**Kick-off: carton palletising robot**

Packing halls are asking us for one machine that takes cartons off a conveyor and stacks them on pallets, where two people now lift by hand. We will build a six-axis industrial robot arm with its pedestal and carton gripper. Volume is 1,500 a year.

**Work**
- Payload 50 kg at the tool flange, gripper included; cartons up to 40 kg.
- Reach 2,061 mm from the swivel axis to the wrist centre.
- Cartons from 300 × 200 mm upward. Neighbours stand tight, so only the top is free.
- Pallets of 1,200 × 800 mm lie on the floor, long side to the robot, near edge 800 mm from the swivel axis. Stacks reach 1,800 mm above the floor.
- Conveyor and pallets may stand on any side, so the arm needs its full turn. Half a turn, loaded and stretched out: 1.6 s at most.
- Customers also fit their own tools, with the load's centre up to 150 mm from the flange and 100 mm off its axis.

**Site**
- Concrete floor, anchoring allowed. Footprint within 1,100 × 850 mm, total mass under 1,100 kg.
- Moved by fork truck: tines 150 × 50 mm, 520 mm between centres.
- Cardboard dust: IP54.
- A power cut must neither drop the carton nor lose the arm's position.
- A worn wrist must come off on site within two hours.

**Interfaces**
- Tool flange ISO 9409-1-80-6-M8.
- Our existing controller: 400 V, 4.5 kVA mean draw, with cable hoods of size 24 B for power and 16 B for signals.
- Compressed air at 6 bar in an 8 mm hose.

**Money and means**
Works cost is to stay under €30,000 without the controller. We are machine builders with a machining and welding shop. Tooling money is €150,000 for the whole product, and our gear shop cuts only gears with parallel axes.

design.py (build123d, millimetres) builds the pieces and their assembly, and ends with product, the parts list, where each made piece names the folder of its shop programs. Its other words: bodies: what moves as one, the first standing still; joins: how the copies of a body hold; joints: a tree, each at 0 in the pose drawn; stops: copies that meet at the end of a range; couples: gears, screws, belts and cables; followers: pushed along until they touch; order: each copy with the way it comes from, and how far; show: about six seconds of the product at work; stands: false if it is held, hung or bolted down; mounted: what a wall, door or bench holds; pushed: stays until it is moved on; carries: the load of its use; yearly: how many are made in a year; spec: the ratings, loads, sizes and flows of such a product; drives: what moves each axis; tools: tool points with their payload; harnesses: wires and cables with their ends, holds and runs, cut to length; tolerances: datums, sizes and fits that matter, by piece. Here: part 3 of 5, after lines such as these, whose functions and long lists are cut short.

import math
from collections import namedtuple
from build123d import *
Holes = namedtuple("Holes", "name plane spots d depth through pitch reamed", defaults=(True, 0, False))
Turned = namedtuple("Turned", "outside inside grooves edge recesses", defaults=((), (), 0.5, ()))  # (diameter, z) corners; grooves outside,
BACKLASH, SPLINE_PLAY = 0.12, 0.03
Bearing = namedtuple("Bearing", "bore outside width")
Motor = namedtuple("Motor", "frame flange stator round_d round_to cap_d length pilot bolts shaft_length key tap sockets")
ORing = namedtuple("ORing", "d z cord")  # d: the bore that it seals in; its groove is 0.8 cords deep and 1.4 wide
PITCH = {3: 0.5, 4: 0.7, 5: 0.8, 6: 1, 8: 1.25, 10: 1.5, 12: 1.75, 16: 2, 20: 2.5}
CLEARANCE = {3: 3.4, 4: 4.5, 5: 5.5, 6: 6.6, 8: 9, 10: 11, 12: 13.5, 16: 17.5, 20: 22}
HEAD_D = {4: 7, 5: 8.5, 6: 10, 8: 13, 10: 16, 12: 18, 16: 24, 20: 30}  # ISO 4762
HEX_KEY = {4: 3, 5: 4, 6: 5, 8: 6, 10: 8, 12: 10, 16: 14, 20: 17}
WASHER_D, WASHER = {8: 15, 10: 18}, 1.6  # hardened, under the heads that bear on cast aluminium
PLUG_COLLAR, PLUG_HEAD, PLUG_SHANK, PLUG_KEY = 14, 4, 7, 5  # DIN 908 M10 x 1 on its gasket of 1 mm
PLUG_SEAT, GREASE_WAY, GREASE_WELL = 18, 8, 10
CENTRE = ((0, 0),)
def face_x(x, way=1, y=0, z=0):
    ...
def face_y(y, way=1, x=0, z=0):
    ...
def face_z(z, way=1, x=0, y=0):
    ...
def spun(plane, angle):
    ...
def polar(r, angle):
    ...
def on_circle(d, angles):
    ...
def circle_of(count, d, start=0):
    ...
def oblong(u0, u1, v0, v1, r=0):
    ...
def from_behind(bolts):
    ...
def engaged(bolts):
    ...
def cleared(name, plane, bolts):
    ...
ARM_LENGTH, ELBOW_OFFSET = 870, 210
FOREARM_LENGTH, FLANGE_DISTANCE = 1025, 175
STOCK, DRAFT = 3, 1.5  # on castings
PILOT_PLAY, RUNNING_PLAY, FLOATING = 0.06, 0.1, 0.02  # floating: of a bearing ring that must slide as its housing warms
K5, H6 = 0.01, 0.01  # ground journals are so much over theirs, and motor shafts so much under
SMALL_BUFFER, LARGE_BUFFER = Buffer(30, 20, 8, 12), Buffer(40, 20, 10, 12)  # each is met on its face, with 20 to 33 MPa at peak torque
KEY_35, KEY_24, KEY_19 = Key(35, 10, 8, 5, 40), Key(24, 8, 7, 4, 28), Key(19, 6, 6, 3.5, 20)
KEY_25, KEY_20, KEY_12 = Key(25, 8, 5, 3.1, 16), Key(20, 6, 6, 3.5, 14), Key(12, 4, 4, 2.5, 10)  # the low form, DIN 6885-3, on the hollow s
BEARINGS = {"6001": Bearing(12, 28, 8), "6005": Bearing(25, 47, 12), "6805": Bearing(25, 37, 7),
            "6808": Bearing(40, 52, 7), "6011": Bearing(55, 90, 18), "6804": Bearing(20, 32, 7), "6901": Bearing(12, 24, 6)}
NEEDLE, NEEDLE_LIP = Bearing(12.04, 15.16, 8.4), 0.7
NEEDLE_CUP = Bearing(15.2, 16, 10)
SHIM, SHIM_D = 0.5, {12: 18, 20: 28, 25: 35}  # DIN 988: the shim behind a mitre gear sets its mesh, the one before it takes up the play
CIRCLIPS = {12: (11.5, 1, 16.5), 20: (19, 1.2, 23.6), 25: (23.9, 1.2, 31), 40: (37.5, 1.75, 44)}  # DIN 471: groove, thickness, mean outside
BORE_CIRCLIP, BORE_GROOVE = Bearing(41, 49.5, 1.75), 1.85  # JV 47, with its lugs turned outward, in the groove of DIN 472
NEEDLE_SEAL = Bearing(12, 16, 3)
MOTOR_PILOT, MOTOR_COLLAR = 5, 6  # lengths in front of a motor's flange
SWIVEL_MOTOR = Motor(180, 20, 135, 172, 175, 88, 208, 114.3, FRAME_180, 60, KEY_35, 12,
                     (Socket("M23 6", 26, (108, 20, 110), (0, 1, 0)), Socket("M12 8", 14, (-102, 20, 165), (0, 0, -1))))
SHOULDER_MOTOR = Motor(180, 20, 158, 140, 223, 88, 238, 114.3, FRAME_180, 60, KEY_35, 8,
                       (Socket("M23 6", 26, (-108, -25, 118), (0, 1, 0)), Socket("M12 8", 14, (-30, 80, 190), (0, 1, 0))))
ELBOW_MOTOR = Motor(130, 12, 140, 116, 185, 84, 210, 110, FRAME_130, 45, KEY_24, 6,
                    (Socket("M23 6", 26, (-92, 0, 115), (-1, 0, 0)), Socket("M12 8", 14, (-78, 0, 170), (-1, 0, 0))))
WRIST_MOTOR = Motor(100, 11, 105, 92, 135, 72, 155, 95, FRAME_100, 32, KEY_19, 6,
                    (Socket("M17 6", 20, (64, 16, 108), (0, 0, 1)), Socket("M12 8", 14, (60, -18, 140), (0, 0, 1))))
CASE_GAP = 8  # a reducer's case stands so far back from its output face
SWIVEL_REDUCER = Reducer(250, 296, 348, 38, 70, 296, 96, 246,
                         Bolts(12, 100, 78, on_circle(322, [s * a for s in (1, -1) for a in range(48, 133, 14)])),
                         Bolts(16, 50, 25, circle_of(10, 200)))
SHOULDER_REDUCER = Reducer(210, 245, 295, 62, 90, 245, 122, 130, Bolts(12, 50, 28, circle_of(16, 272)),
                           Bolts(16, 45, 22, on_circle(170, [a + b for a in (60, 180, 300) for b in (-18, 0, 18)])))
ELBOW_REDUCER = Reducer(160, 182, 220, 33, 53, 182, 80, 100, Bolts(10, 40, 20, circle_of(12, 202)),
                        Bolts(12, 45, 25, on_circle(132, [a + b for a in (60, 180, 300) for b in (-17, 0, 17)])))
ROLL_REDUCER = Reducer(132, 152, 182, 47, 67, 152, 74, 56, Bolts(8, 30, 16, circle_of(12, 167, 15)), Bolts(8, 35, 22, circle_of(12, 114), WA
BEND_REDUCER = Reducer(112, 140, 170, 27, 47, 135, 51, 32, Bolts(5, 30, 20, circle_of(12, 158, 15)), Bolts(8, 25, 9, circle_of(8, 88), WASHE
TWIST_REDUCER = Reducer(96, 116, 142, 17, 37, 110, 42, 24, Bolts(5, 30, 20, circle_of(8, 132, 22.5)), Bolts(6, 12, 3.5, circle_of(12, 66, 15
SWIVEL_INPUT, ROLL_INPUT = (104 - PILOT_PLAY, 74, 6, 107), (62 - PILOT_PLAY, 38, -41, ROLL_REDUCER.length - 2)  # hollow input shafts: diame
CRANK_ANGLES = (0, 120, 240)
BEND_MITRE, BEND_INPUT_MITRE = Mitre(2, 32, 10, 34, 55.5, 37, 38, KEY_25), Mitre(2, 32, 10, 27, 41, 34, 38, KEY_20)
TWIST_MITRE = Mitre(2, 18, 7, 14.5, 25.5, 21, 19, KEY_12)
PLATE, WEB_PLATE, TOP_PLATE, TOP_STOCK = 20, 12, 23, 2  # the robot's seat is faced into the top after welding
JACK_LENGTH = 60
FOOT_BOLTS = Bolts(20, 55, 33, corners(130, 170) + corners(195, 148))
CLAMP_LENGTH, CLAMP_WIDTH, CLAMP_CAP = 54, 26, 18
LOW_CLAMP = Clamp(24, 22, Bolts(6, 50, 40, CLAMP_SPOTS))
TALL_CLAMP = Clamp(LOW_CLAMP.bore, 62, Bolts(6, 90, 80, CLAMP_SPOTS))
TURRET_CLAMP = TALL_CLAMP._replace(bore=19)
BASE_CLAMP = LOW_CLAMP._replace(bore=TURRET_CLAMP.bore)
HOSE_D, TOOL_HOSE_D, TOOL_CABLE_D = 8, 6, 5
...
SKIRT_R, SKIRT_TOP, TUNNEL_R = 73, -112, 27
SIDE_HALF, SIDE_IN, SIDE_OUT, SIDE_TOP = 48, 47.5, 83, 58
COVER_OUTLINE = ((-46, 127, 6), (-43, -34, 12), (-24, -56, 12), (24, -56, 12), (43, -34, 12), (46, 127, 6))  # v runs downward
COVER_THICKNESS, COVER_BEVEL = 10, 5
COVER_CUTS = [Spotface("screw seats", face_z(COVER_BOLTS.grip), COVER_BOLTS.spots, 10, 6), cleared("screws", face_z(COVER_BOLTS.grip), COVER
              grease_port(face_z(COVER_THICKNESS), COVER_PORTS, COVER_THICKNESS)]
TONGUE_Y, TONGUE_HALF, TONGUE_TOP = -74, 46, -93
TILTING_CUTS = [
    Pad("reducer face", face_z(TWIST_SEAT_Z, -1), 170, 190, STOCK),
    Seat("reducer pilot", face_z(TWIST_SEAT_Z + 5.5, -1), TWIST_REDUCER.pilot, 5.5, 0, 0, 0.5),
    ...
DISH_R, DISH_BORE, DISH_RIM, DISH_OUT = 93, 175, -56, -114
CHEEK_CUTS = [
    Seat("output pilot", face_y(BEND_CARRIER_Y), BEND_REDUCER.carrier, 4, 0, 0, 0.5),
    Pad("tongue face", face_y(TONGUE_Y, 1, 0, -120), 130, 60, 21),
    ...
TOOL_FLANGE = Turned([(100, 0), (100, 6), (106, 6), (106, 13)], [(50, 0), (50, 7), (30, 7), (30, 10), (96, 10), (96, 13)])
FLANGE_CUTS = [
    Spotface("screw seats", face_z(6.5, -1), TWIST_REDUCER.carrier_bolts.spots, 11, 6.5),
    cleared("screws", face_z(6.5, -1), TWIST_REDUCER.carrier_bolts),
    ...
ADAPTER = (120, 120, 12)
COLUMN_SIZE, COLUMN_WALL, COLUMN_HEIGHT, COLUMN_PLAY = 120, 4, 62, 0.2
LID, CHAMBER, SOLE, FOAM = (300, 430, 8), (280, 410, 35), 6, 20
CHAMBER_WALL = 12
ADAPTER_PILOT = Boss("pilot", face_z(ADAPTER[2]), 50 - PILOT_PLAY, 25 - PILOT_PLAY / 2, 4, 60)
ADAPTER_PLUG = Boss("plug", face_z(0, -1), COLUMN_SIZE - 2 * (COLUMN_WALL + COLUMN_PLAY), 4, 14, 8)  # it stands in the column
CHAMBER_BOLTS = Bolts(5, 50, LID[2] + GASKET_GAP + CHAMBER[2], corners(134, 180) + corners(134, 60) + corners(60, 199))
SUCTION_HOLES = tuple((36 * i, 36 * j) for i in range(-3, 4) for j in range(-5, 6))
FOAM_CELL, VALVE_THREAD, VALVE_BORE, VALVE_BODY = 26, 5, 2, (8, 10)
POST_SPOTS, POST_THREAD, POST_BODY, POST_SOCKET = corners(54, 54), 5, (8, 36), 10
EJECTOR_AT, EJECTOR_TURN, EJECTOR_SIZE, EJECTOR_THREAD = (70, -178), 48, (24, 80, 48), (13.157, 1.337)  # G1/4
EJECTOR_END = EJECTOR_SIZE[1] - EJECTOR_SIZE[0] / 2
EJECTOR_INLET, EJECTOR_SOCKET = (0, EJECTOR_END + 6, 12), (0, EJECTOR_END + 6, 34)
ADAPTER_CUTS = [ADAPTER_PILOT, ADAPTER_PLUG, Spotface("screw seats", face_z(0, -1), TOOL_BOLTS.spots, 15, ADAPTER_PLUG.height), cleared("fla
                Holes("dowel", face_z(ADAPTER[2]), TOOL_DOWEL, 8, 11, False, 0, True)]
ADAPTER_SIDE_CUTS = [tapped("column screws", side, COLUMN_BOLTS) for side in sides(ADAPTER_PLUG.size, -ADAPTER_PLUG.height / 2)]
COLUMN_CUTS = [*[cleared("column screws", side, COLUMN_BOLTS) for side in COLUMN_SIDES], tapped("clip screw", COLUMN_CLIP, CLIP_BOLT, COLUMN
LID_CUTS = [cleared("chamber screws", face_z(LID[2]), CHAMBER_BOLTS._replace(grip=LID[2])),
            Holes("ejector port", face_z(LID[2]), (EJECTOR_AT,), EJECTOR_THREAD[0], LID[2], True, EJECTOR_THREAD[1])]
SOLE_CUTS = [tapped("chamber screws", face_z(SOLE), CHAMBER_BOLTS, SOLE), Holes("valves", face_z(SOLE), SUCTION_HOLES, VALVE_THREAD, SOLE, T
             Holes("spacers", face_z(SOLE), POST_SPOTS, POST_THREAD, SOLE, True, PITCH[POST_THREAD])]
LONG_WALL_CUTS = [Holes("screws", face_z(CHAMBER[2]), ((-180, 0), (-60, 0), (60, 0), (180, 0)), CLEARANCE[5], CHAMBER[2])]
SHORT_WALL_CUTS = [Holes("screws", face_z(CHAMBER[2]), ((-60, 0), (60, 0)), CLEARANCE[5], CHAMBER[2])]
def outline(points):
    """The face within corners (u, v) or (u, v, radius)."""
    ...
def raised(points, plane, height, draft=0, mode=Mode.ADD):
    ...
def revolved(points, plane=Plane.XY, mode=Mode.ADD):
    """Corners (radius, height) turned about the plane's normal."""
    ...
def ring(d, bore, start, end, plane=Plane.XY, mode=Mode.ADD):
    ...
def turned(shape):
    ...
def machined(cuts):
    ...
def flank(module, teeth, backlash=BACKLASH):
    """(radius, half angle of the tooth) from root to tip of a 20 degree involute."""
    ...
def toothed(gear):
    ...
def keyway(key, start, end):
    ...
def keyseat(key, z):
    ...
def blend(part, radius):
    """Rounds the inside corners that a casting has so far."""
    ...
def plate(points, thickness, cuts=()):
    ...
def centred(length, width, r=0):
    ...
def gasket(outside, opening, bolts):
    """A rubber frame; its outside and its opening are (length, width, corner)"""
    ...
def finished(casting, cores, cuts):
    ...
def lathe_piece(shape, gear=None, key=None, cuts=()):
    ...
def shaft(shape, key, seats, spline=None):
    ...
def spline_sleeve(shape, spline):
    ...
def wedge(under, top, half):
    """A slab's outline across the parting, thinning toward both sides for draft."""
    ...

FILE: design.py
# ---------------------------------------------------------------- lower arm

def arm_section(z, outer, inner, half, wall=0):
    outer, inner, half, r = outer + wall, inner - wall, half - wall, ARM_CORNER - wall
    fall = half * math.tan(math.radians(DRAFT))
    return face_z(z) * outline([(0, outer), (half, outer + fall, r), (half, inner - fall, r), (0, inner), (-half, inner - fall, r), (-half, outer + fall, r)])


def lower_arm_casting():
    with BuildPart() as part:
        loft([arm_section(*row) for row in ARM_ROWS])
        for z, r, inner, outer in ((0, SHOULDER_R, HUB_IN, HUB_OUT), (ARM_LENGTH, ELBOW_R, TOP_HUB_IN, TOP_HUB_OUT)):
            revolved([(0, outer - 8), (r, outer + 2, 22), (r, inner + 2), (0, inner + 12)], spun(face_y(0, 1, 0, z), 90 if z == 0 else -90))
        raised(ARM_RIB, face_x(0), 60, DRAFT)
        raised([(y, -z, r) for y, z, r in ARM_RIB], face_x(0, -1), 112, DRAFT)
        for seat in ARM_CLAMPS:
            boss = oblong(seat.origin.Y - 4, seat.origin.Y + 40, seat.origin.Z - 19, seat.origin.Z + 19, 5)
            raised(boss, face_x(0), 54, DRAFT)
            raised([(y, -z, r) for y, z, r in boss], face_x(0, -1), 14, DRAFT)
        blend(part, 8)
        raised(centred(ARM_STOP_BOSS, ARM_STOP_BOSS, 10), ARM_STOP.offset(-ARM_STOP.origin.X), ARM_STOP.origin.X + STOCK, DRAFT)
        raised([(y, -z, r) for y, z, r in ARM_LUG], face_x(0, -1), 112, DRAFT)
        loft([face_z(z) * outline([(-LABEL_HALF - 6, y - 6), (LABEL_HALF + 6, y - 6), (LABEL_HALF, y + LABEL_HEIGHT - 1.5), (0, y + LABEL_HEIGHT),
                                   (-LABEL_HALF, y + LABEL_HEIGHT - 1.5)]) for z, y in LABEL_PAD])
        with BuildPart():
            raised(STOP_EAR, face_y(TOP_HUB_IN, -1, 0, ARM_LENGTH), 40)
            raised([(0, -128), (0, -99), (-170, -103), (-170, -124)], face_z(ARM_LENGTH), 170, mode=Mode.INTERSECT)
    return part.part


def lower_arm_cores():
    """The hollow of the beam, held through its two round holes, and the recesses on both sides of each hub."""
    with BuildPart() as beam:
        loft([arm_section(*row, ARM_WALL) for row in ARM_ROWS[1:-1]])
        ring(2 * SHOULDER_R - 8, 0, -250, -50, spun(face_y(0), 90), Mode.SUBTRACT)
        for x, z in CORE_HOLES:
            revolved([(0, -180), (CORE_HOLE_D / 2, -180), (CORE_HOLE_D / 2, -52), (0, -50)], face_y(0, 1, x, z))
    cores = [beam.part]
    for z, steps in ((0, [(0, -145), (127, -145, 4), (127, -101), (146, -101), (146, -55), (0, -48)]),
                     (0, [(0, -175), (104, -175), (110, -220), (0, -226)]),
                     (ARM_LENGTH, [(0, -110), (95, -110, 3), (95, -60), (0, -55)]),
                     (ARM_LENGTH, [(0, -143), (81, -143, 3), (86, -235), (0, -240)])):
        with BuildPart() as recess:
            revolved(steps, spun(face_y(0, 1, 0, z), 90 if z == 0 else -90))
        cores.append(recess.part)
    return cores


def make_lower_arm():
    return finished(lower_arm_casting(), lower_arm_cores(), ARM_CUTS)


def make_harness_guard():
    t, half = GUARD_SHEET, GUARD_WIDTH / 2
    side = [(half, 0, 2 * t), (half, GUARD_DEPTH), (half - t, GUARD_DEPTH), (half - t, t, t)]
    with BuildPart() as part:
        raised(side + [(-p[0], *p[1:]) for p in side[::-1]], face_y(GUARD_LENGTH / 2, -1), GUARD_LENGTH)
        machined(GUARD_CUTS)
    return part.part


def make_elbow_pinion():
    return lathe_piece(ELBOW_PINION_BLANK, ELBOW_PINION, KEY_24)


# ---------------------------------------------------------------- elbow

def elbow_housing_casting():
    right, left = face_y(0, -1), face_y(0)
    with BuildPart() as gear_case:
        with BuildSketch(face_x(CASE_REAR - 10, 1, 0, ELBOW_OFFSET)):
            Circle(CASE_R)
            add(outline([(0, -CASE_R), (CASE_SIDE + STOCK, 3 - CASE_R, 28), (CASE_SIDE + STOCK, CASE_R - 3, 28), (0, CASE_R)]))
        extrude(amount=CASE_FRONT - CASE_REAR + 20)
        raised([(x, y) for y, x in wedge(CASE_REAR - 5, CASE_FRONT + 5, CASE_R + 5)], Plane.XY, 2 * ELBOW_OFFSET, mode=Mode.INTERSECT)
    with BuildPart() as motor_side:
        raised([(p[0], -p[1], *p[2:]) for p in NECK_GUSSET], left, 100, 2)
        split(bisect_by=GUSSET_SLOPE, keep=Keep.BOTTOM)
        add(gear_case.part)
        split(bisect_by=left)
        blend(motor_side, 8)
    with BuildPart() as part:
        add(gear_case.part)
        split(bisect_by=right)
        revolved([(0, 0), (ELBOW_R + 2, 0), (ELBOW_R, STOCK - ELBOW_LIP), (0, STOCK - ELBOW_LIP)], spun(right, 180))
        raised(ELBOW_WEB, right, WEB_DEPTH, 2)
        blend(part, 12)
        revolved([(0, -52), (17, -52, 14), (22, 14), (0, 14)], NECK_DISH, Mode.SUBTRACT)
        add(motor_side.part)
        revolved([(0, -STOCK), (92, -STOCK), (93, 0), (0, 0)], right)
        raised(oblong(-34, 21, -22, 22, 6), HORN, -HORN_ROOT, DRAFT)
        raised(oblong(-21, 21, -22, 22, 6), HORN, -HORN_END, DRAFT)
        raised(oblong(164, 216, -TOP_CLAMP.origin.Z - 5, -ELBOW_OFFSET - 100, 6), left, 92, DRAFT)
    return part.part


def elbow_housing_cores():
    """The elbow reducer's recess, and the gear room with a bay for each pinion"""
    with BuildPart() as recess:
        revolved([(0, -30), (49, -30), (52, 0), (52, 25), (88, 25, 4), (88, 65), (108.5, 65), (108.5, 98), (106, 125), (0, 125)], face_y(0, -1))
    with BuildPart() as gear_room:
        revolved([(0, CASE_ROOM - 3), (10, CASE_ROOM - 3), (14, CASE_ROOM), (CASE_BORE / 2 - STOCK, CASE_ROOM, 6),
                  (CASE_BORE / 2 - STOCK, CASE_FRONT + 60), (0, CASE_FRONT + 64)], face_x(0, 1, 0, ELBOW_OFFSET))
        for axis, (_, pinion, *_) in WRIST_STAGES.items():
            r, end = tip_d(pinion) / 2 + 4, MOTOR_COLLAR + pinion.end + BAY_ROOM
            revolved([(0, -12), (r, -12), (r, -end, 5), (0, -end)], WRIST_SEATS[axis])
    return [recess.part, gear_room.part]


def make_elbow_housing():
    return finished(elbow_housing_casting(), elbow_housing_cores(), ELBOW_CUTS)


def make_roll_pinion():
    return lathe_piece(pinion_blank(ROLL_PINION), ROLL_PINION, KEY_19)


def make_bend_pinion():
    return lathe_piece(pinion_blank(BEND_PINION), BEND_PINION, KEY_19)


def make_twist_pinion():
    return lathe_piece(pinion_blank(TWIST_PINION), TWIST_PINION, KEY_19)


def make_end_washer():
    return lathe_piece(END_WASHER)


def make_roll_gear():
    return lathe_piece(ROLL_GEAR_BLANK, ROLL_GEAR, cuts=ROLL_GEAR_CUTS)


def make_bend_gear():
    return lathe_piece(BEND_GEAR_BLANK, BEND_GEAR, KEY_25)


def make_twist_gear():
    return lathe_piece(TWIST_GEAR_BLANK, TWIST_GEAR, KEY_12)


def make_cable_bracket():
    t = BRACKET_SHEET
    with BuildPart() as part:
        raised(BRACKET_OUTLINE, Plane.XY, t)
        raised([(TAB_U + 8, 0), (TAB_U - t, 0, 2 * t), (TAB_U - t, TAB_HEIGHT), (TAB_U, TAB_HEIGHT), (TAB_U, t, t), (TAB_U + 8, t)], face_y(TAB_HALF, -1), 2 * TAB_HALF)
        machined([cleared("screws", face_z(t), BRACKET_BOLTS), *[Holes("outlet", face_x(TAB_U, 1, v, OUTLET_HEIGHT), CENTRE, d, t) for d, v in OUTLETS]])
    return part.part

def make_cable_stay():
    return plate(STAY_OUTLINE, STAY_SHEET, [cleared("screws", TOP_CLAMP.offset(STAY_SHEET - TOP_CLAMP.origin.Z), LOW_CLAMP.bolts)])


# ---------------------------------------------------------------- forearm

def spigot_cutter(end):
    """What the lathe takes off the end of a casting, down to a face with a chamfered pilot on it."""
    r, top, rim = end.d / 2, end.length, end.cast / 2 + 4
    section = outline([(0, top), (r - 1, top), (r, top - 1), (r, 0), (rim, 0), (rim, top + 10), (0, top + 10)])
    return face_x(end.x, end.way) * Solid.revolve(Plane.XZ * section, 360, Axis.Z)


def roll_housing_casting():
    rear, floor = CASE_FRONT - ROLL_SPIGOT.length - STOCK, ROLL_CARRIER_X + 5
    with BuildPart() as part:
        revolved([(36, rear), (ROLL_FLANGE_D / 2 + 1, rear), (ROLL_FLANGE_D / 2, ROLL_CARRIER_X + 2, 4), (SHROUD_D / 2, ROLL_CARRIER_X + 10, 8),
                  (SHROUD_D / 2 - 2, SHROUD_X, 3), (SHROUD_BORE / 2 + 1.5, SHROUD_X, 1.5), (SHROUD_BORE / 2, floor, 6), (37, floor)], face_x(0))
        raised(oblong(97, 122, -16, 16, 4), spun(face_x(rear), SIDE_CLAMP_ANGLE), SHROUD_X + 2 - rear, 1.1)
        raised(oblong(97, CROWN_R, -17, 17, 6), spun(face_x(rear), CROWN_ANGLE), 48, 2)
        blend(part, 2)
    return part.part


def make_roll_housing():
    return finished(roll_housing_casting(), [spigot_cutter(ROLL_SPIGOT)], ROLL_HOUSING_CUTS)


def make_forearm_root():
    return lathe_piece(ROOT, cuts=ROOT_CUTS)


def bore_cutters(bore):
    (_, mouth), (_, floor) = bore.corners[0], bore.corners[-1]
    sections = [[(0, mouth), *[(d / 2, x) for d, x in bore.corners], (0, floor)], *[oblong(0, d / 2, x, x + width) for d, x, width in bore.recesses]]
    return [face_x(0) * Solid.revolve(Plane.XZ * outline(section), 360, Axis.Z) for section in sections]


def at_wrist(cuts):
    return [cut._replace(plane=Plane(Pos(FOREARM_LENGTH, 0) * cut.plane.location)) for cut in cuts]


def forearm_casting():
    pilot, length = FOREARM_SPIGOT.d / 2, FOREARM_SPIGOT.length
    with BuildPart() as tube:
        revolved([(0, FOREARM_X - length - 6), (pilot + STOCK, FOREARM_X - length - 2), (pilot + 8, FOREARM_X - 4), (FOREARM_SKIN[0][0], FOREARM_X - 2),
                  *FOREARM_SKIN, (0, FOREARM_SKIN[-1][1])], face_x(0))
        for x in FOREARM_BOSSES:
            revolved([(0, 30), (19, 30), (16, BOSS_TOP + STOCK), (0, BOSS_TOP + STOCK)], face_z(0, 1, x))
        blend(tube, 6)
    with BuildPart() as part:
        revolved([(0, HEAD_FAR - 6), (HEAD_FLANGE_R, HEAD_FAR - 6), (HEAD_FLANGE_R, HEAD_FLANGE_Y - 3, 3), (HEAD_R, HEAD_FLANGE_Y, 6),
                  (HEAD_R, HEAD_NEAR + 4, 12), (0, HEAD_NEAR + 4)], face_y(0, 1, FOREARM_LENGTH))
        raised([(y, z) for z, y in wedge(HEAD_FAR - 4, HEAD_NEAR + 3.5, 90)], face_x(FOREARM_LENGTH - 90), 180, mode=Mode.INTERSECT)
        add(tube.part)
        blend(part, 4)
    return part.part


def forearm_cores():
    """The tube's bore and the room for the mitre gears, with prints at the root and on both sides of the wrist"""
    back, front = FOREARM_LENGTH + HEAD_BACK, FOREARM_LENGTH - 8
    with BuildPart() as core:
        revolved([(0, -92), (HEAD_ROOM / 2, -90), (HEAD_ROOM / 2, 36, 3), (16, 36), (16, 78), (0, 80)], face_y(0, 1, FOREARM_LENGTH))
        revolved([(0, FOREARM_X - 92), (FOREARM_BORE[0][0], FOREARM_X - 90), *FOREARM_BORE, (FOREARM_BORE[-1][0], back), (35.5, back, 2), (35.5, front), (0, front)], face_x(0))
    return [core.part]


def forearm_turning():
    return [spigot_cutter(FOREARM_SPIGOT), *bore_cutters(WEB_BORE), *bore_cutters(HEAD_BORE)]


def make_forearm():
    return finished(forearm_casting(), [*forearm_cores(), *forearm_turning()], FOREARM_CUTS + at_wrist(HEAD_CUTS))


def make_bend_shaft():
    with BuildPart() as part:
        add(shaft(BEND_SHAFT, KEY_25, BEND_KEYS[:1], BEND_SPLINE))
        for mouth in (face_z(BEND_SHAFT.inside[0][1], -1), face_z(BEND_TAIL)):
            for d, depth in STEADY_BORES.values():
                ring(d, 0, -depth, 0, mouth, Mode.SUBTRACT)
    return part.part


def make_bend_stub():
    return shaft(BEND_STUB, KEY_25, BEND_KEYS[1:], BEND_STUB_SPLINE)


def make_bend_sleeve():
    return spline_sleeve(BEND_SLEEVE, BEND_SPLINE)


def make_twist_shaft():
    return shaft(TWIST_SHAFT, KEY_12, TWIST_KEYS[:1], TWIST_SPLINE)


def make_twist_stub():
    return shaft(TWIST_STUB, KEY_12, TWIST_KEYS[1:], TWIST_STUB_SPLINE)


def make_twist_sleeve():
    return spline_sleeve(TWIST_SLEEVE, TWIST_SPLINE)


# ---------------------------------------------------------------- wrist

def make_front_cover():
    return plate(centred(*FRONT_COVER, 6), FRONT_BOLTS.grip, [cleared("screws", face_z(FRONT_BOLTS.grip), FRONT_BOLTS)])


def make_mitre_cartridge():
    return lathe_piece(CARTRIDGE)


def make_cross_shaft():
    return shaft(CROSS_SHAFT, KEY_12, CROSS_KEYS)


def make_cross_gear():
    return lathe_piece(CROSS_GEAR_BLANK, CROSS_GEAR, KEY_12)


def make_idler_gear():
    return lathe_piece(IDLER_BLANK, IDLER)


def make_idler_pin():
    return lathe_piece(IDLER_PIN)


def tilting_body_casting():
    sole = TWIST_SEAT_Z - STOCK
    with BuildPart() as part:
        raised(oblong(-SIDE_HALF, SIDE_HALF, SIDE_IN, SIDE_OUT + 5.5, 7), face_z(sole), SIDE_TOP + 5 - sole, 1.1)
        raised([(-60, sole), (60, sole), (60, 16), (25, SIDE_TOP, 14), (-25, SIDE_TOP, 14), (-60, 16)], face_y(100, -1), 60, mode=Mode.INTERSECT)
        revolved([(0, sole), (SKIRT_R, sole), (SKIRT_R - 1, SKIRT_TOP, 5), (TUNNEL_R + 4, -90), (0, -90)])
        blend(part, 3)
        raised([(-TUNNEL_R - 3, -120), (TUNNEL_R + 3, -120), (TUNNEL_R + 1, TUNNEL_R - CROSS_DROP, 25), (-1 - TUNNEL_R, TUNNEL_R - CROSS_DROP, 25)], face_y(60, -1), 60)
        revolved([(0, -120), (TUNNEL_R + 2, -120), (TUNNEL_R, TUNNEL_R - CROSS_DROP - 1, 24), (0, TUNNEL_R - CROSS_DROP - 1)], spun(Plane.XY, 90))
        raised(oblong(-TONGUE_HALF, TONGUE_HALF, TONGUE_Y - 4, -12, 5), face_z(sole), TONGUE_TOP - sole, DRAFT)
    return part.part


def make_tilting_body():
    return finished(tilting_body_casting(), [], TILTING_CUTS)


def make_gear_cover():
    with BuildPart() as part:
        raised(COVER_OUTLINE, Plane.XY, COVER_THICKNESS)
        chamfer(part.edges().group_by(Axis.Z)[-1], COVER_BEVEL)
        machined(COVER_CUTS)
    return part.part


def wrist_cheek_casting():
    with BuildPart() as part:
        revolved([(0, DISH_RIM), (DISH_R, DISH_RIM), (DISH_R - 1.5, DISH_OUT, 30), (0, DISH_OUT)], spun(face_y(0), -90))
        raised([(-62, -45), (-TONGUE_HALF, -129, 10), (TONGUE_HALF, -129, 10), (62, -45)], face_y(DISH_RIM, -1), 48, 2)
    return part.part


def wrist_cheek_cores():
    floor, r = BEND_CARRIER_Y + 4, DISH_BORE / 2
    with BuildPart() as dish:
        revolved([(0, DISH_RIM + 25), (r - 2, DISH_RIM + 25), (r + 0.5, DISH_RIM), (r - 1, floor + 15, 6), (r - 12, floor, 6), (0, floor)], face_y(0))
    return [dish.part]


def make_wrist_cheek():
    return finished(wrist_cheek_casting(), wrist_cheek_cores(), CHEEK_CUTS)


def make_tool_flange():
    return lathe_piece(TOOL_FLANGE, cuts=FLANGE_CUTS)


# ---------------------------------------------------------------- gripper

def adapter_blank():
    with BuildPart() as part:
        raised(centred(*ADAPTER[:2]), face_z(-ADAPTER_PLUG.height), ADAPTER_PLUG.height + ADAPTER[2] + ADAPTER_PILOT.height)
    return part.part


def make_gripper_adapter():
    return finished(adapter_blank(), [], ADAPTER_CUTS + ADAPTER_SIDE_CUTS)


def make_gripper_column():
    with BuildPart() as part:
        with BuildSketch():
            Rectangle(COLUMN_SIZE, COLUMN_SIZE)
            Rectangle(COLUMN_SIZE - 2 * COLUMN_WALL, COLUMN_SIZE - 2 * COLUMN_WALL, mode=Mode.SUBTRACT)
        extrude(amount=COLUMN_HEIGHT)
        machined(COLUMN_CUTS)
    return part.part


def make_gripper_lid():
    return plate(centred(*LID[:2], 8), LID[2], LID_CUTS)


def make_long_chamber_wall():
    return plate(centred(CHAMBER[1], CHAMBER_WALL), CHAMBER[2], LONG_WALL_CUTS)


def make_short_chamber_wall():
    return plate(centred(CHAMBER[0] - 2 * CHAMBER_WALL, CHAMBER_WALL), CHAMBER[2], SHORT_WALL_CUTS)


def make_chamber_gasket():
    length, width, _ = CHAMBER
    return gasket((length, width, 2), (length - 2 * CHAMBER_WALL, width - 2 * CHAMBER_WALL, 2), CHAMBER_BOLTS)


def make_suction_plate():
    return plate(centred(*CHAMBER[:2], 2), SOLE, SOLE_CUTS)


def make_suction_foam():
    return plate(centred(*CHAMBER[:2], 2), FOAM, [Holes("cells", face_z(FOAM), SUCTION_HOLES, FOAM_CELL, FOAM)])


# ---------------------------------------------------------------- bought parts

def hexagon(across_flats, start, end, mode=Mode.ADD):
    raised(circle_of(6, across_flats / math.cos(math.pi / 6)), face_z(start), end - start, mode=mode)


def make_cap_screw(m, length):
    with BuildPart() as part:
        revolved([(0, -length), (m / 2 - 0.5, -length), (m / 2, 0.5 - length), (m / 2, 0), (HEAD_D[m] / 2, 0), (HEAD_D[m] / 2, 0.9 * m), (HEAD_D[m] / 2 - 0.1 * m, m), (0, m)])
        hexagon(HEX_KEY[m], 0.45 * m, m, Mode.SUBTRACT)
    return part.part


def make_washer_screw(m, length):
    with BuildPart() as part:
        with Locations((0, 0, WASHER)):
            add(make_cap_screw(m, length))
        ring(WASHER_D[m], 0, 0, WASHER)
    return part.part


def make_hex_screw(d, length, across_flats, head):
    with BuildPart() as part:
        hexagon(across_flats, 0, head)
        ring(d, 0, -length, 0)
    return part.part


def make_grease_plug():
    with BuildPart() as part:
        turned(Turned([(10, -PLUG_SHANK), (10, 0), (PLUG_COLLAR, 0), (PLUG_COLLAR, PLUG_HEAD)], edge=0.3))
        hexagon(PLUG_KEY, PLUG_HEAD - PLUG_KEY, PLUG_HEAD, Mode.SUBTRACT)
    return part.part


def make_pan_screw(d, length, head_d, head):
    return lathe_piece(Turned([(d, -length), (d, 0), (head_d, 0), (head_d, head)], edge=0.4))


def make_cell():
    return make_dowel(*CELL)


def make_cell_holder():
    """Floor, end walls and a clip round the cell's middle."""
    (length, width, height), (d, span), axis = HOLDER, CELL, face_x(0, 1, 0, CELL_AXIS)
    with BuildPart() as part:
        raised(centred(length, width), Plane.XY, height)
        raised(centred(length - 2 * HOLDER_FLOOR, width), face_z(HOLDER_FLOOR), height, mode=Mode.SUBTRACT)
        raised(centred(width, width), Plane.XY, height - 1)
        ring(5, 0, -length / 2, length / 2, axis)
        ring(d, 0, -span / 2, span / 2, axis, Mode.SUBTRACT)
        machined([Holes("screws", face_z(0, -1), HOLDER_SPOTS, 2.6, HOLDER_FLOOR)])
    return part.part


def make_board_spacer():
    with BuildPart() as part:
        add(make_hex_screw(3, PANEL_SHEET, 5.5, SPACER))
        ring(3, 0, SPACER - 7, SPACER, mode=Mode.SUBTRACT)
    return part.part


def make_anchor():
    """Stud, washer and nut above the floor; the anchor goes 100 mm on into the concrete"""
    with BuildPart() as part:
        ring(16, 0, 0, PLATE + 32)
        ring(30, 0, PLATE, PLATE + 3)
        hexagon(24, PLATE + 3, PLATE + 18)
    return part.part


def make_ring(size):
    with BuildPart() as part:
        ring(size.outside, size.bore, 0, size.width)
    return part.part


def make_shim(d):
    return make_ring(Bearing(d + RUNNING_PLAY, SHIM_D[d], SHIM))


def make_race(name, outer):
    size, gap = BEARINGS[name], RUNNING_PLAY / 2 * outer
    r, wall = round(size.bore + 0.32 * (size.outside - size.bore), 1) / 2 + gap, (size.outside if outer else size.bore) / 2
    near, far = size.width / 3 - gap, 2 * size.width / 3 + gap
    with BuildPart() as part:
        revolved([(wall, 0), (r, 0), (r, near), (r + 1, near), (r + 1, far), (r, far), (r, size.width), (wall, size.width)])
    return part.part


def make_needle_cup():
    with BuildPart() as part:
        ring(NEEDLE_CUP.outside, NEEDLE.bore + 1, 0, NEEDLE_CUP.width)
        ring(NEEDLE_CUP.bore, 0, NEEDLE_LIP, NEEDLE_CUP.width - NEEDLE_LIP, mode=Mode.SUBTRACT)
    return part.part


def make_circlip(d):
    groove, thickness, outside = CIRCLIPS[d]
    with BuildPart() as part:
        ring(outside, groove, 0, thickness)
        raised(oblong(-outside, 0, -d / 12, d / 12), Plane.XY, thickness, mode=Mode.SUBTRACT)
    return part.part


def make_bore_circlip():
    with BuildPart() as part:
        add(make_ring(BORE_CIRCLIP))
        raised(oblong(-BORE_CIRCLIP.outside, 0, -5, 5), Plane.XY, BORE_CIRCLIP.width, mode=Mode.SUBTRACT)
    return part.part


def make_needle_seal():
    bore, outside, width = NEEDLE_SEAL.bore / 2, NEEDLE_SEAL.outside / 2, NEEDLE_SEAL.width
    with BuildPart() as part:
        revolved([(bore + 0.5, 0), (outside, 0), (outside, width), (bore + 0.8, width), (bore - 0.15, width - 0.7)])
    return part.part


def make_lip_seal(size):
    bore, outside = size.bore / 2, size.outside / 2
    with BuildPart() as part:
        revolved([(bore + 1, 0), (outside, 0), (outside, size.width), (outside - 2, size.width), (outside - 2, 2), (bore + 2.5, 2),
                  (bore + 2, size.width - 1), (bore - 0.2, size.width - 2)])
    return part.part


def o_ring_size(unit):
    """An O-ring as given, or the one on a motor's or a reducer's pilot."""
    if isinstance(unit, ORing):
        return unit
    if isinstance(unit, Motor):
        return ORing(unit.pilot, -MOTOR_PILOT / 2, 2)
    room = unit.length - unit.flange_to
    return ORing(unit.pilot, unit.flange_to + 8, 3) if room > 12 else ORing(unit.pilot, unit.flange_to + room / 2, 1.5)


def o_ring_groove(unit):
    d, z, cord = o_ring_size(unit)
    ring(d + 1, d - 1.6 * cord, z - 0.7 * cord, z + 0.7 * cord, mode=Mode.SUBTRACT)


def make_o_ring(unit):
    d, _, cord = o_ring_size(unit)
    with BuildPart() as part:
        Torus(d / 2 - 0.3 * cord, cord / 2)
    return part.part


def make_key(key):
    with BuildPart() as part:
        with BuildSketch():
            SlotOverall(key.length, key.w)
        extrude(amount=key.h)
    return part.part


def motor_key_z(motor):
    return -MOTOR_COLLAR - 3 - motor.key.length / 2


def rotor_outline(motor, gap=0):
    """Collar, bearing journal, magnet drum, brake disc and encoder stub"""
    journal, drum = motor.key.shaft / 2 + 4 + gap, 0.26 * motor.frame + gap
    start, end = motor.flange + 14 - gap, motor.stator - 24 + gap
    return [(journal, -MOTOR_COLLAR), (journal, start), (drum, start), (drum, end), (journal, end), (journal, motor.stator + 6 - gap),
            (drum, motor.stator + 6 - gap), (drum, motor.stator + 12 + gap), (5 + gap, motor.stator + 12 + gap),
            (5 + gap, motor.round_to + gap), (0, motor.round_to + gap)]


def cage_size(motor):
    return Bearing(motor.key.shaft + 8 + RUNNING_PLAY, motor.key.shaft + 22, 8)


def cage_places(motor):
    return motor.flange, motor.stator - 18


def socket_plane(socket):
    return Plane(socket.at, z_dir=socket.out)


def make_motor_case(motor):
    half, notch = motor.frame / 2, motor.bolts.spots[0][0] - motor.bolts.m - 3
    quarter = [(half - 1, notch - 2, 4), (notch, notch, 7), (notch - 2, half - 1, 4)]
    stator = [(*polar(math.hypot(u, v), math.degrees(math.atan2(v, u)) + a), r) for a in range(0, 360, 90) for u, v, r in quarter]
    with BuildPart() as part:
        raised(centred(motor.frame, motor.frame, 0.1 * motor.frame), Plane.XY, motor.flange)
        raised(stator, face_z(motor.flange), motor.stator - motor.flange)
        for z in (motor.flange + 18, motor.stator - 22):  # seams of the end shields
            ring(1.6 * motor.frame, motor.frame - 4, z, z + 1, mode=Mode.SUBTRACT)
        revolved([(0, motor.stator), (motor.round_d / 2, motor.stator), (motor.round_d / 2 - 1, motor.round_to, 7), (motor.cap_d / 2, motor.round_to, 2),
                  (motor.cap_d / 2 - 1, motor.length, 5), (0, motor.length)])
        ring(motor.pilot - PILOT_PLAY, 0, -MOTOR_PILOT, 0)
        o_ring_groove(motor)
        for socket in motor.sockets:
            mouth = socket_plane(socket)
            foot = mouth.offset(-14 - socket.d / 2).origin
            inward = Vector(-foot.X, 0, 0) if abs(foot.X) > abs(foot.Y) else Vector(0, -foot.Y, 0)
            raised(centred(socket.d + 6, socket.d + 6, 3), Plane(foot, z_dir=inward).offset(-socket.d / 2 - 3), inward.length - 8)
            ring(socket.d, 0, -14, 0, mouth)
            ring(socket.d - 3, socket.d - 6, -8, 0, mouth, Mode.SUBTRACT)
        machined([cleared("screws", face_z(motor.flange), motor.bolts)])
        revolved([(0, -MOTOR_COLLAR), *rotor_outline(motor, RUNNING_PLAY)], mode=Mode.SUBTRACT)
        for z in cage_places(motor):
            ring(cage_size(motor).outside + RUNNING_PLAY, 0, z - 0.05, z + cage_size(motor).width + 0.05, mode=Mode.SUBTRACT)
    return part.part


def motor_tap_depth(motor):
    return 3 * motor.tap


def make_motor_rotor(motor):
    r = (motor.key.shaft - H6) / 2
    with BuildPart() as part:
        revolved([(0, -motor.shaft_length), (r - 1, -motor.shaft_length), (r, 1 - motor.shaft_length), (r, -MOTOR_COLLAR), *rotor_outline(motor)])
        keyseat(motor.key, motor_key_z(motor))
        ring(motor.tap, 0, -motor.shaft_length, motor_tap_depth(motor) - motor.shaft_length, mode=Mode.SUBTRACT)
    return part.part


def carrier_outline(reducer, gap=0):
    """The output carrier from its face inward, with the raceways of the main bearings."""
    r, end = reducer.carrier / 2 - PILOT_PLAY / 2 + gap, carrier_length(reducer) + gap
    return [(r, 0), *[p for z in reducer.races for p in ((r, z - gap), (r + 5, z - gap), (r + 5, z + 8 + gap), (r, z + 8 + gap))], (r, end)]


def carrier_length(reducer):
    return reducer.length - 2 if reducer.pilot == reducer.body else reducer.flange_to - 14


def unit_thread(bolts):
    return math.ceil(engaged(bolts)) + 2


def make_reducer_case(reducer, tapped_case=False, wave=None):
    with BuildPart() as part:
        turned(Turned([(reducer.body, CASE_GAP), (reducer.body, reducer.flange_from), (reducer.flange, reducer.flange_from), (reducer.flange, reducer.flange_to),
                       (reducer.pilot - PILOT_PLAY, reducer.flange_to), (reducer.pilot - PILOT_PLAY, reducer.length)]))
        o_ring_groove(reducer)
        revolved([(0, 0), *carrier_outline(reducer, RUNNING_PLAY), (0, carrier_length(reducer) + RUNNING_PLAY)], mode=Mode.SUBTRACT)
        if wave:
            front, _ = input_bearings(reducer, wave)
            ring(wave.cover, 0, reducer.length, wave.reach - front)
            ring(wave_d(reducer) + 2 * RUNNING_PLAY, 0, 0, wave.reach - front - BEARINGS[wave.bearing].width, mode=Mode.SUBTRACT)
        ring(reducer.mouth, 0, 0, 2 * reducer.length, mode=Mode.SUBTRACT)
        d = reducer.case_bolts.m if tapped_case else CLEARANCE[reducer.case_bolts.m]
        machined([Holes("case screws", face_z(reducer.flange_to), reducer.case_bolts.spots, d, reducer.flange_to - reducer.flange_from)])
    return part.part


def wave_d(reducer):
    return reducer.carrier - 16


def input_bearings(reducer, wave):
    """From the mitre's apex to the two ball bearings of a wave generator: one in the unit's cover, one in its output."""
    return wave.mitre.back + SHIM, wave.reach - carrier_length(reducer) + 1


def hollow_input(d, bore, start, end, gap=0):
    """A hollow input shaft with its eccentric collar."""
    r = d / 2 + gap
    return [(bore / 2, start), (r, start), (r, 30 - gap), (r + 6, 30 - gap), (r + 6, 50 + gap), (r, 50 + gap), (r, end), (bore / 2, end)]


def crank_outline(reducer, gear, gap=0):
    r = 0.07 * reducer.carrier + gap
    return [(0, gear.end - 1), (r, gear.end - 1), (r, 34 - gap), (r + 4, 34 - gap), (r + 4, reducer.length - 24 + gap), (r, reducer.length - 24 + gap),
            (r, carrier_length(reducer)), (0, carrier_length(reducer))]


def make_reducer_carrier(reducer, hollow=None, gears=None, wave=None, opening=None):
    with BuildPart() as part:
        revolved([(0, 0), *carrier_outline(reducer), (0, carrier_length(reducer))])
        machined([Holes("carrier screws", face_z(0, -1), reducer.carrier_bolts.spots, reducer.carrier_bolts.m, unit_thread(reducer.carrier_bolts))])
        if hollow:
            revolved(hollow_input(hollow[0], 0, *hollow[2:], RUNNING_PLAY), mode=Mode.SUBTRACT)
            ring(hollow[1] - 4, 0, 0, reducer.length, mode=Mode.SUBTRACT)
        if opening:  # the grease's way through the unit, past its discs and pins
            ring(GREASE_WELL, 0, 0, reducer.length, face_z(0, 1, *opening), Mode.SUBTRACT)
        if wave:
            size = BEARINGS[wave.bearing]
            seat = wave.reach - input_bearings(reducer, wave)[1] - size.width
            ring(size.outside, 0, seat, reducer.length, mode=Mode.SUBTRACT)
            ring(size.outside - 4, 0, seat - 1, seat, mode=Mode.SUBTRACT)
        if gears:
            crank, pinion = gears
            ring(0.27 * reducer.carrier, 0, 0, reducer.length, mode=Mode.SUBTRACT)
            for spot in on_circle(2 * between_centres(crank, pinion), CRANK_ANGLES):
                ring(tip_d(crank) + 3, 0, 0, crank.end + 1, face_z(0, 1, *spot), Mode.SUBTRACT)
                revolved(crank_outline(reducer, crank, RUNNING_PLAY), face_z(0, 1, *spot), Mode.SUBTRACT)
    return part.part


def make_crank(reducer, gear):
    with BuildPart() as part:
        ring(tip_d(gear), 0, gear.start, gear.end)
        toothed(gear)
        revolved(crank_outline(reducer, gear))
    return part.part


def make_hollow_input(sizes, end_face, bolts):
    with BuildPart() as part:
        revolved(hollow_input(*sizes))
        machined([Holes("gear screws", end_face, bolts.spots, bolts.m, unit_thread(bolts))])
    return part.part


def make_wave_generator(reducer, wave):
    mitre, (d, _, width), (front, rear) = wave.mitre, BEARINGS[wave.bearing], input_bearings(reducer, wave)
    (groove, thickness, _), collar, disc = CIRCLIPS[d], front + width, wave_d(reducer)
    steps = [(d, mitre.front - 3.5), (d, collar), (d + 3, collar), (d + 3, collar + 1), (disc, collar + 1), (disc, rear - 2), (d + 3, rear - 2), (d + 3, rear), (d, rear), (d, rear + width)]
    return shaft(Turned(steps, (), [(groove, mitre.front - SHIM - thickness - 0.1, thickness + 0.1)], 0.3), mitre.key, [mitre_key_z(mitre)])

def make_mitre_gear(mitre):
    """A pitch cone of 45 degrees, with its apex at the origin."""
    cone, virtual = mitre.module * mitre.teeth / math.sqrt(2), mitre.teeth * math.sqrt(2)
    toe, side = 1 - mitre.face / cone, flank(mitre.module, virtual)

    def on_back_cone(r, angle=0):
        return Vector(*polar(r / math.sqrt(2), angle * math.sqrt(2)), (2 * cone - r) / math.sqrt(2))

    thinner = math.degrees(BACKLASH / cone)
    rim = [(r, a - thinner) for r, a in side[::2]]
    rim += [(side[-1][0] + mitre.module, 180 / virtual), *[(r, 360 / virtual - a) for r, a in rim[::-1]]]
    rays = [on_back_cone(*p) for p in rim]
    gap = Solid.make_loft([Wire.make_polygon([p * (z / p.Z) for p in rays]) for z in (cone / 4, cone)], True)
    tip, root = on_back_cone(side[-1][0]), on_back_cone(side[0][0] - 1)
    with BuildPart() as part:
        revolved([(mitre.key.shaft / 2, mitre.front), (mitre.recess / 2, mitre.front), (root.X * toe, root.Z * toe), (tip.X * toe, tip.Z * toe), (tip.X, tip.Z),
                  (root.X, root.Z), (mitre.hub / 2, root.Z + 2), (mitre.hub / 2, mitre.back - 1.5), (mitre.hub / 2 - 2, mitre.back), (mitre.key.shaft / 2, mitre.back)])
        keyway(mitre.key, 0, mitre.back)
        with PolarLocations(0, mitre.teeth):
            add(gap, mode=Mode.SUBTRACT)
    return part.part


def make_buffer(buffer):
    return lathe_piece(Turned([(buffer.m, -buffer.stud), (buffer.m, 0), (buffer.d, 0), (buffer.d, buffer.height)]))


def make_harness_seal():
    d, height = HARNESS_SEAL
    with BuildPart() as part:
        ring(d + SEAL_SQUEEZE, 0, 0, height)
        for spot, clamp in zip(SEAL_HOLES.values(), (TALL_CLAMP, TURRET_CLAMP)):
            ring(clamp.bore, 0, 0, height, face_z(0, 1, *spot), Mode.SUBTRACT)
            raised(oblong(-d, 0, -SEAL_SLIT / 2, SEAL_SLIT / 2), face_z(0, 1, *spot), height, mode=Mode.SUBTRACT)
    return part.part


def clamp_half(clamp, start, end):
    """What lies between two heights, counted from the bundle's axis."""
    with BuildPart() as part:
        raised(centred(CLAMP_LENGTH, CLAMP_WIDTH, 6), face_z(start), end - start)
        r, half = clamp.bore / 2, CLAMP_WIDTH / 2
        revolved([(0, -half), (r + 2, -half), (r, 4 - half), (r, half - 4), (r + 2, half), (0, half)], face_y(0), Mode.SUBTRACT)
        machined([cleared("screws", face_z(CLAMP_CAP), clamp.bolts)])
    return part.part


def make_clamp(clamp):
    return clamp_half(clamp, -clamp.centre, 0)


def make_clamp_cap(clamp):
    return clamp_half(clamp, 0, CLAMP_CAP)


def make_panel_socket(socket):
    width, length, _ = socket.hood
    with BuildPart() as part:
        raised(centred(width + 1, length + 23, 4), Plane.XY, socket.bolts.grip)
        raised(centred(width, length, 5), Plane.XY, SOCKET_HEIGHT)
        raised(centred(socket.window[0] - 1, socket.window[1] - 1, 2), face_z(-SOCKET_DEPTH), SOCKET_DEPTH)
        raised(centred(*socket.window, 2), face_z(SOCKET_HEIGHT - 12), 12, mode=Mode.SUBTRACT)
        machined([cleared("screws", face_z(socket.bolts.grip), socket.bolts)])
    return part.part


def hood_gland(socket):
    return 0, socket.hood[1] / 2 + GLAND_LENGTH, GLAND_HEIGHT


def make_hood(socket):
    """Side entry: the cable leaves along y."""
    width, length, height = socket.hood
    with BuildPart() as part:
        raised(centred(width, length, 5), Plane.XY, height, 2)
        fillet(part.edges().group_by(Axis.Z)[-1], 2)
        raised(centred(*socket.window, 2), face_z(-11), 11)
        ring(30, 0, length / 2 - 6, hood_gland(socket)[1], face_y(0, 1, 0, GLAND_HEIGHT))
    return part.part


def make_cable_coupler():
    with BuildPart() as part:
        ring(12, 0, -COUPLER_TAIL, COUPLER_NOSE)
        hexagon(17, 0, 4)
    return part.part


def make_bulkhead_union():
    with BuildPart() as part:
        ring(14, 0, -UNION_TAIL, UNION_NOSE)
        hexagon(17, 0, 5)
        ring(6, 0, -UNION_TAIL, UNION_NOSE, mode=Mode.SUBTRACT)
    return part.part


def make_nut(d, across_flats, height):
    with BuildPart() as part:
        hexagon(across_flats, 0, height)
        ring(d, 0, 0, height, mode=Mode.SUBTRACT)
    return part.part


def make_hose_clip():
    eye, half = face_y(0, 1, CLIP_EYE[0], CLIP_EYE[2]), CLIP_WIDTH / 2
    with BuildPart() as part:
        raised(oblong(-half, CLIP_EYE[0] + 2, -half, half), Plane.XY, CLIP_BOLT.grip)
        ring(CLIP_BORE + 3.6, 0, -half, half, eye)
        ring(CLIP_BORE, 0, -half, half, eye, Mode.SUBTRACT)
        machined([cleared("screw", face_z(CLIP_BOLT.grip), CLIP_BOLT)])
    return part.part


def make_ejector():
    width, _, height = EJECTOR_SIZE
    inlet, socket = (face_y(EJECTOR_END, 1, 0, z) for _, _, z in (EJECTOR_INLET, EJECTOR_SOCKET))
    with BuildPart() as part:
        raised(oblong(-width / 2, width / 2, -width / 2, EJECTOR_END, 3), Plane.XY, height)
        ring(EJECTOR_THREAD[0], 0, -LID[2], 0)
        for port in (inlet, socket):
            ring(12, 0, 0, 6, port)
        ring(TOOL_HOSE_D, 0, -EJECTOR_SIZE[1], 6, inlet, Mode.SUBTRACT)
        ring(7, 0, -LID[2], EJECTOR_INLET[2] + 4, mode=Mode.SUBTRACT)
    return part.part


def make_check_valve():
    with BuildPart() as part:
        add(make_hex_screw(VALVE_THREAD, SOLE - 1, *VALVE_BODY))
        ring(VALVE_BORE, 0, -SOLE, VALVE_BODY[1], mode=Mode.SUBTRACT)
    return part.part


def make_chamber_spacer():
    length = POST_BODY[1]
    with BuildPart() as part:
        add(make_hex_screw(POST_THREAD, SOLE, *POST_BODY))
        ring(POST_THREAD, 0, length - POST_SOCKET, length, mode=Mode.SUBTRACT)
    return part.part


def make_dowel(d, length):
    return lathe_piece(Turned([(d, 0), (d, length)]))


# ---------------------------------------------------------------- the list of pieces

BLUE, WHITE, GREY, BLACK = "#1c4fa8 paint", "white paint", "#8b8e92 paint", "#1d1d1f paint"
IRON, CAST_ALLOY, ALLOY = "ductile iron", "aluminium A356", "aluminium 6061-T6"  # the foundry delivers A356 heat-treated to T6
MILD, GEAR_STEEL, SHAFT_STEEL = "mild steel S235", "case-hardening steel 16MnCr5", "alloy steel 42CrMo4"
MADE = {
    (MILD, WHITE): ("Pedestal top", "Pedestal cheek", "Pedestal web", "Pocket wall", "Middle skid", "Outer skid", "Gusset"),
    (IRON, BLUE): ("Base", "Turret", "Lower arm"),
    (CAST_ALLOY, BLUE): ("Elbow housing", "Roll housing", "Forearm", "Tilting body", "Wrist cheek"),
    (ALLOY, BLUE): ("Forearm root", "Gear cover", "Front cover"),
    (MILD, BLUE): ("Hatch cover", "Harness guard"),
    ("structural steel S355", BLUE): ("Stop lever", "Stop pin"),
    (SHAFT_STEEL, BLUE): ("Lever pivot",),
    ("acetal (POM)", "white plastic"): ("Bell mouth",),
    (MILD, GREY): ("Cable bracket", "Cable stay"),
    (MILD, "zinc steel"): ("Connector plate", "Battery cover"),
    (MILD, "brass"): ("Swivel dog",),  # zinc with a trivalent thick-film passivation, dyed yellow
    ("steel C45", "blackened steel"): ("Cable tube", "Tool flange", "Mitre cartridge"),
    (GEAR_STEEL, "steel"): ("Centre gear", "Swivel pinion", "Shoulder pinion", "Elbow pinion", "Roll pinion", "Bend pinion", "Twist pinion",
                            "Roll gear", "Bend gear", "Twist gear", "Cross gear", "Idler gear", "Twist shaft", "Twist stub"),
    (SHAFT_STEEL, "steel"): ("Bend shaft", "Bend stub", "Bend sleeve", "Twist sleeve", "Cross shaft", "Idler pin", "End washer"),
    (ALLOY, "aluminium"): ("Gripper adapter", "Gripper column", "Gripper lid", "Long chamber wall", "Short chamber wall", "Suction plate"),
    ("rubber NBR", "black rubber"): ("Connector gasket", "Hatch gasket", "Battery gasket", "Chamber gasket"),
    ("foam", "black foam"): ("Suction foam", "Cell pad"),
    ("FR4", "green plastic"): ("Battery board",),
}
pieces = {name: {"folder": name.lower().replace(" ", "_"), "material": material, "finish": finish}
          for (material, finish), names in MADE.items() for name in names}


def bought(piece, name, finish="steel", **more):
    pieces[piece] = {"bought": name, "finish": finish, **more}
    return piece


def thread(male, d, pitch, start, end, spot=(0, 0)):
    return {"male": male, "d": d, "pitch": pitch, "from": [*spot, start], "to": [*spot, end]}


def threads_for(bolts, start, end):
    return [thread(False, bolts.m, PITCH[bolts.m], start, end, spot) for spot in bolts.spots]


def o_ring(unit):
    d, _, cord = o_ring_size(unit)
    return bought(f"O-ring {d - 2 * cord:.0f}", f"O-ring NBR {d - 2 * cord:.0f} x {cord}", "black rubber", material="rubber NBR")


for axis, motor, rating, kg in (("Swivel", SWIVEL_MOTOR, "4.4 kW 21 N m", 21), ("Shoulder", SHOULDER_MOTOR, "6.5 kW 33 N m", 28),
                                ("Elbow", ELBOW_MOTOR, "2.5 kW 12 N m", 11), ("Wrist", WRIST_MOTOR, "1.3 kW 4.2 N m", 6)):
    unit = f"AC servo motor 400 V {rating}, 4500 rpm at most, {motor.frame} frame, with 24 V brake, absolute encoder, thermal protector and shaft seal"
    bought(f"{axis} motor", unit, BLACK, grams=780 * kg)
    bought(f"{axis} rotor", unit, grams=220 * kg,
           threads=[thread(False, motor.tap, PITCH[motor.tap], -motor.shaft_length, motor_tap_depth(motor) - motor.shaft_length)])
bought("Motor ball cage", pieces["Wrist motor"]["bought"], grams=30)

WAVE_FITTINGS = "with crossed roller bearing, lip seal, and input shaft in two ball bearings"
for axis, reducer, unit, kg in (
        ("Swivel", SWIVEL_REDUCER, "hollow cycloidal reducer 1960 N m, 35:1, with main bearings and lip seal", 56),
        ("Shoulder", SHOULDER_REDUCER, "two-stage cycloidal reducer 3720 N m, 139:1, with main bearings and lip seal", 44),
        ("Elbow", ELBOW_REDUCER, "two-stage cycloidal reducer 1225 N m, 139:1, with main bearings and lip seal", 14),
        ("Roll", ROLL_REDUCER, "hollow cycloidal reducer 400 N m, 60:1, with lip seal and main bearings for a tilting moment of 1850 N m, 3700 N m momentary", 11),
        ("Bend", BEND_REDUCER, f"high-torque hat-type strain wave reducer unit size 40, 268 N m, 80:1, {WAVE_FITTINGS}", 5.4),
        ("Twist", TWIST_REDUCER, f"high-torque hat-type strain wave reducer unit size 32, 153 N m, 80:1, {WAVE_FITTINGS}", 3.1)):
    case_threads = threads_for(reducer.case_bolts, reducer.flange_to, reducer.flange_from) if axis in ("Swivel", "Roll") else []
    bought(f"{axis} reducer case", unit, BLUE, grams=round(380 * kg), threads=case_threads)
    bought(f"{axis} reducer carrier", unit, grams=round(530 * kg), threads=threads_for(from_behind(reducer.carrier_bolts), 0, unit_thread(reducer.carrier_bolts)))
    if axis in ("Shoulder", "Elbow"):
        bought(f"{axis} reducer crank", unit, grams=30 * kg)
    else:
        bought(f"{axis} reducer input", unit, grams=round(90 * kg))
    for side, grams in (("inner", 4), ("outer", 8)) if axis in ("Bend", "Twist") else ():
        bought(f"{axis} input {side} ring", unit, grams=grams)
pieces["Swivel reducer input"]["threads"] = threads_for(CENTRE_BOLTS, SWIVEL_INPUT[3], SWIVEL_INPUT[3] - unit_thread(CENTRE_BOLTS))
pieces["Roll reducer input"]["threads"] = threads_for(ROLL_GEAR_BOLTS, ROLL_INPUT[2], ROLL_INPUT[2] + unit_thread(ROLL_GEAR_BOLTS))

for piece, mitre in (("Bend mitre gear", BEND_MITRE), ("Bend input gear", BEND_INPUT_MITRE), ("Twist mitre gear", TWIST_MITRE)):
    bought(piece, f"hardened and ground zerol mitre gear of a matched pair, module {mitre.module}, {mitre.teeth} teeth, bore {mitre.key.shaft} with keyway {mitre.key.w}", material=GEAR_STEEL)
for piece in ("Needle cup", "Needle cage"):
    bought(piece, "drawn cup needle bearing HK1210", material="bearing steel 100Cr6")
bought("Earth screw", "ISO4762 M5x8", "zinc steel")
bought("Earth lock washer", "serrated lock washer DIN 6798 A 5.3", "zinc steel", material="spring steel")
bought("Thrust washer", "bronze thrust washer 12 x 20 x 1.5", "bronze", material="phosphor bronze")
bought("Thrust bearing", "needle thrust bearing AXK 1226 with two AS 1226 washers", material="bearing steel 100Cr6")
bought("Float shims", "pack of shim rings DIN 988 12 x 18, 1 thick", material="spring steel")
bought("Steady bush", "oiled sintered bronze bush 12 x 15 x 16", "bronze", material="sintered bronze")
bought("Hose clip", f"P-clip {CLIP_BORE} mm, for an M6 screw", "#1c4fa8 plastic", material="PA6")
bought("Harness seal", "split cable sealing plug for a 76 bore, two ways of 24 and 19, IP54", "black rubber", material="rubber NBR")
bought("Tube seal", "radial shaft seal DIN 3760 A 68x85x8 NBR", "black rubber", material="rubber NBR")
bought("Shaft seal", "radial shaft seal DIN 3760 A 28x40x7 NBR", "black rubber", material="rubber NBR")
bought("Bend seal", "radial shaft seal DIN 3760 AS 45x58x7 NBR", "black rubber", material="rubber NBR")
bought("Needle seal", "radial shaft seal G 12x16x3 NBR, for a drawn cup", "black rubber", material="rubber NBR")
bought("Bore circlip", "circlip JV 47 for bores, for the groove of DIN 472", "blackened steel", material="spring steel", flexible=True)
bought("Foot bolt", f"ISO4762 M20x{FOOT_BOLTS.length}", "zinc steel")
bought("Foot washer", "ISO7089 M20", "zinc steel")
bought("Levelling screw", f"ISO4017 M20x{JACK_LENGTH}", "zinc steel")
bought("Levelling nut", "ISO4032 M20", "zinc steel")
bought("Floor anchor", "wedge anchor M16 with washer and nut", "zinc steel")
bought("Board screw", "ISO7045 M3x6", "zinc steel")
bought("Board spacer", "hexagon spacer M3 x 12, male and female", "brass", threads=[thread(True, 3, 0.5, 0, -PANEL_SHEET), thread(False, 3, 0.5, SPACER, SPACER - 7)])
bought("Cell holder", "AA cell holder for boards, with spring contacts and two fixing holes", "black plastic", material="PA6", grams=5)
bought("Holder screw", "nylon cheese head screw M2.5x6", "white plastic", material="PA6", threads=[thread(True, 2.5, 0.45, 0, -6)])
bought("Holder nut", "ISO4032 M2.5", "zinc steel")
bought("Lithium cell", "primary lithium cell ER14505, size AA, 3.6 V 2.4 Ah", "#5a3f8f plastic", grams=18)
bought("Grease plug", "screw plug DIN 908 M10x1 with gasket", "zinc steel", threads=[thread(True, 10, 1, 0, -PLUG_SHANK)])
for piece, buffer, grams in (("Stop buffer", SMALL_BUFFER, 40), ("Large buffer", LARGE_BUFFER, 65)):
    bought(piece, f"polyurethane buffer {buffer.d} x {buffer.height} with M{buffer.m} steel stud", "black rubber", grams=grams,
           threads=[thread(True, buffer.m, PITCH[buffer.m], 0, -buffer.stud)])
for piece, clamp in (("Low clamp", LOW_CLAMP), ("Tall clamp", TALL_CLAMP), ("Turret clamp", TURRET_CLAMP), ("Base clamp", BASE_CLAMP)):
    bought(piece, f"saddle of a cable clamp block, bore {clamp.bore}, centre height {clamp.centre}", "#1c4fa8 plastic" if clamp is LOW_CLAMP else "dark grey plastic", material="PA6-GF30")
for clamp, finish in ((LOW_CLAMP, "#1c4fa8 plastic"), (TURRET_CLAMP, "dark grey plastic")):
    bought(f"Clamp cap {clamp.bore}", f"cap of a cable clamp block, bore {clamp.bore}", finish, material="PA6-GF30")
bought("Power socket", "heavy-duty connector, bulkhead housing size 24 B, 500 V, six crimp modules: two of 4 x 40 A and four of 8 x 16 A", GREY, grams=340)
bought("Power hood", "heavy-duty connector hood size 24 B, side entry, with inserts and gland", GREY, grams=430)
bought("Cable coupler", "M12 bulkhead feed-through, 5 poles, plug to socket, IP67", "chrome", grams=25, threads=[thread(True, 12, 1, 0, -COUPLER_TAIL)])
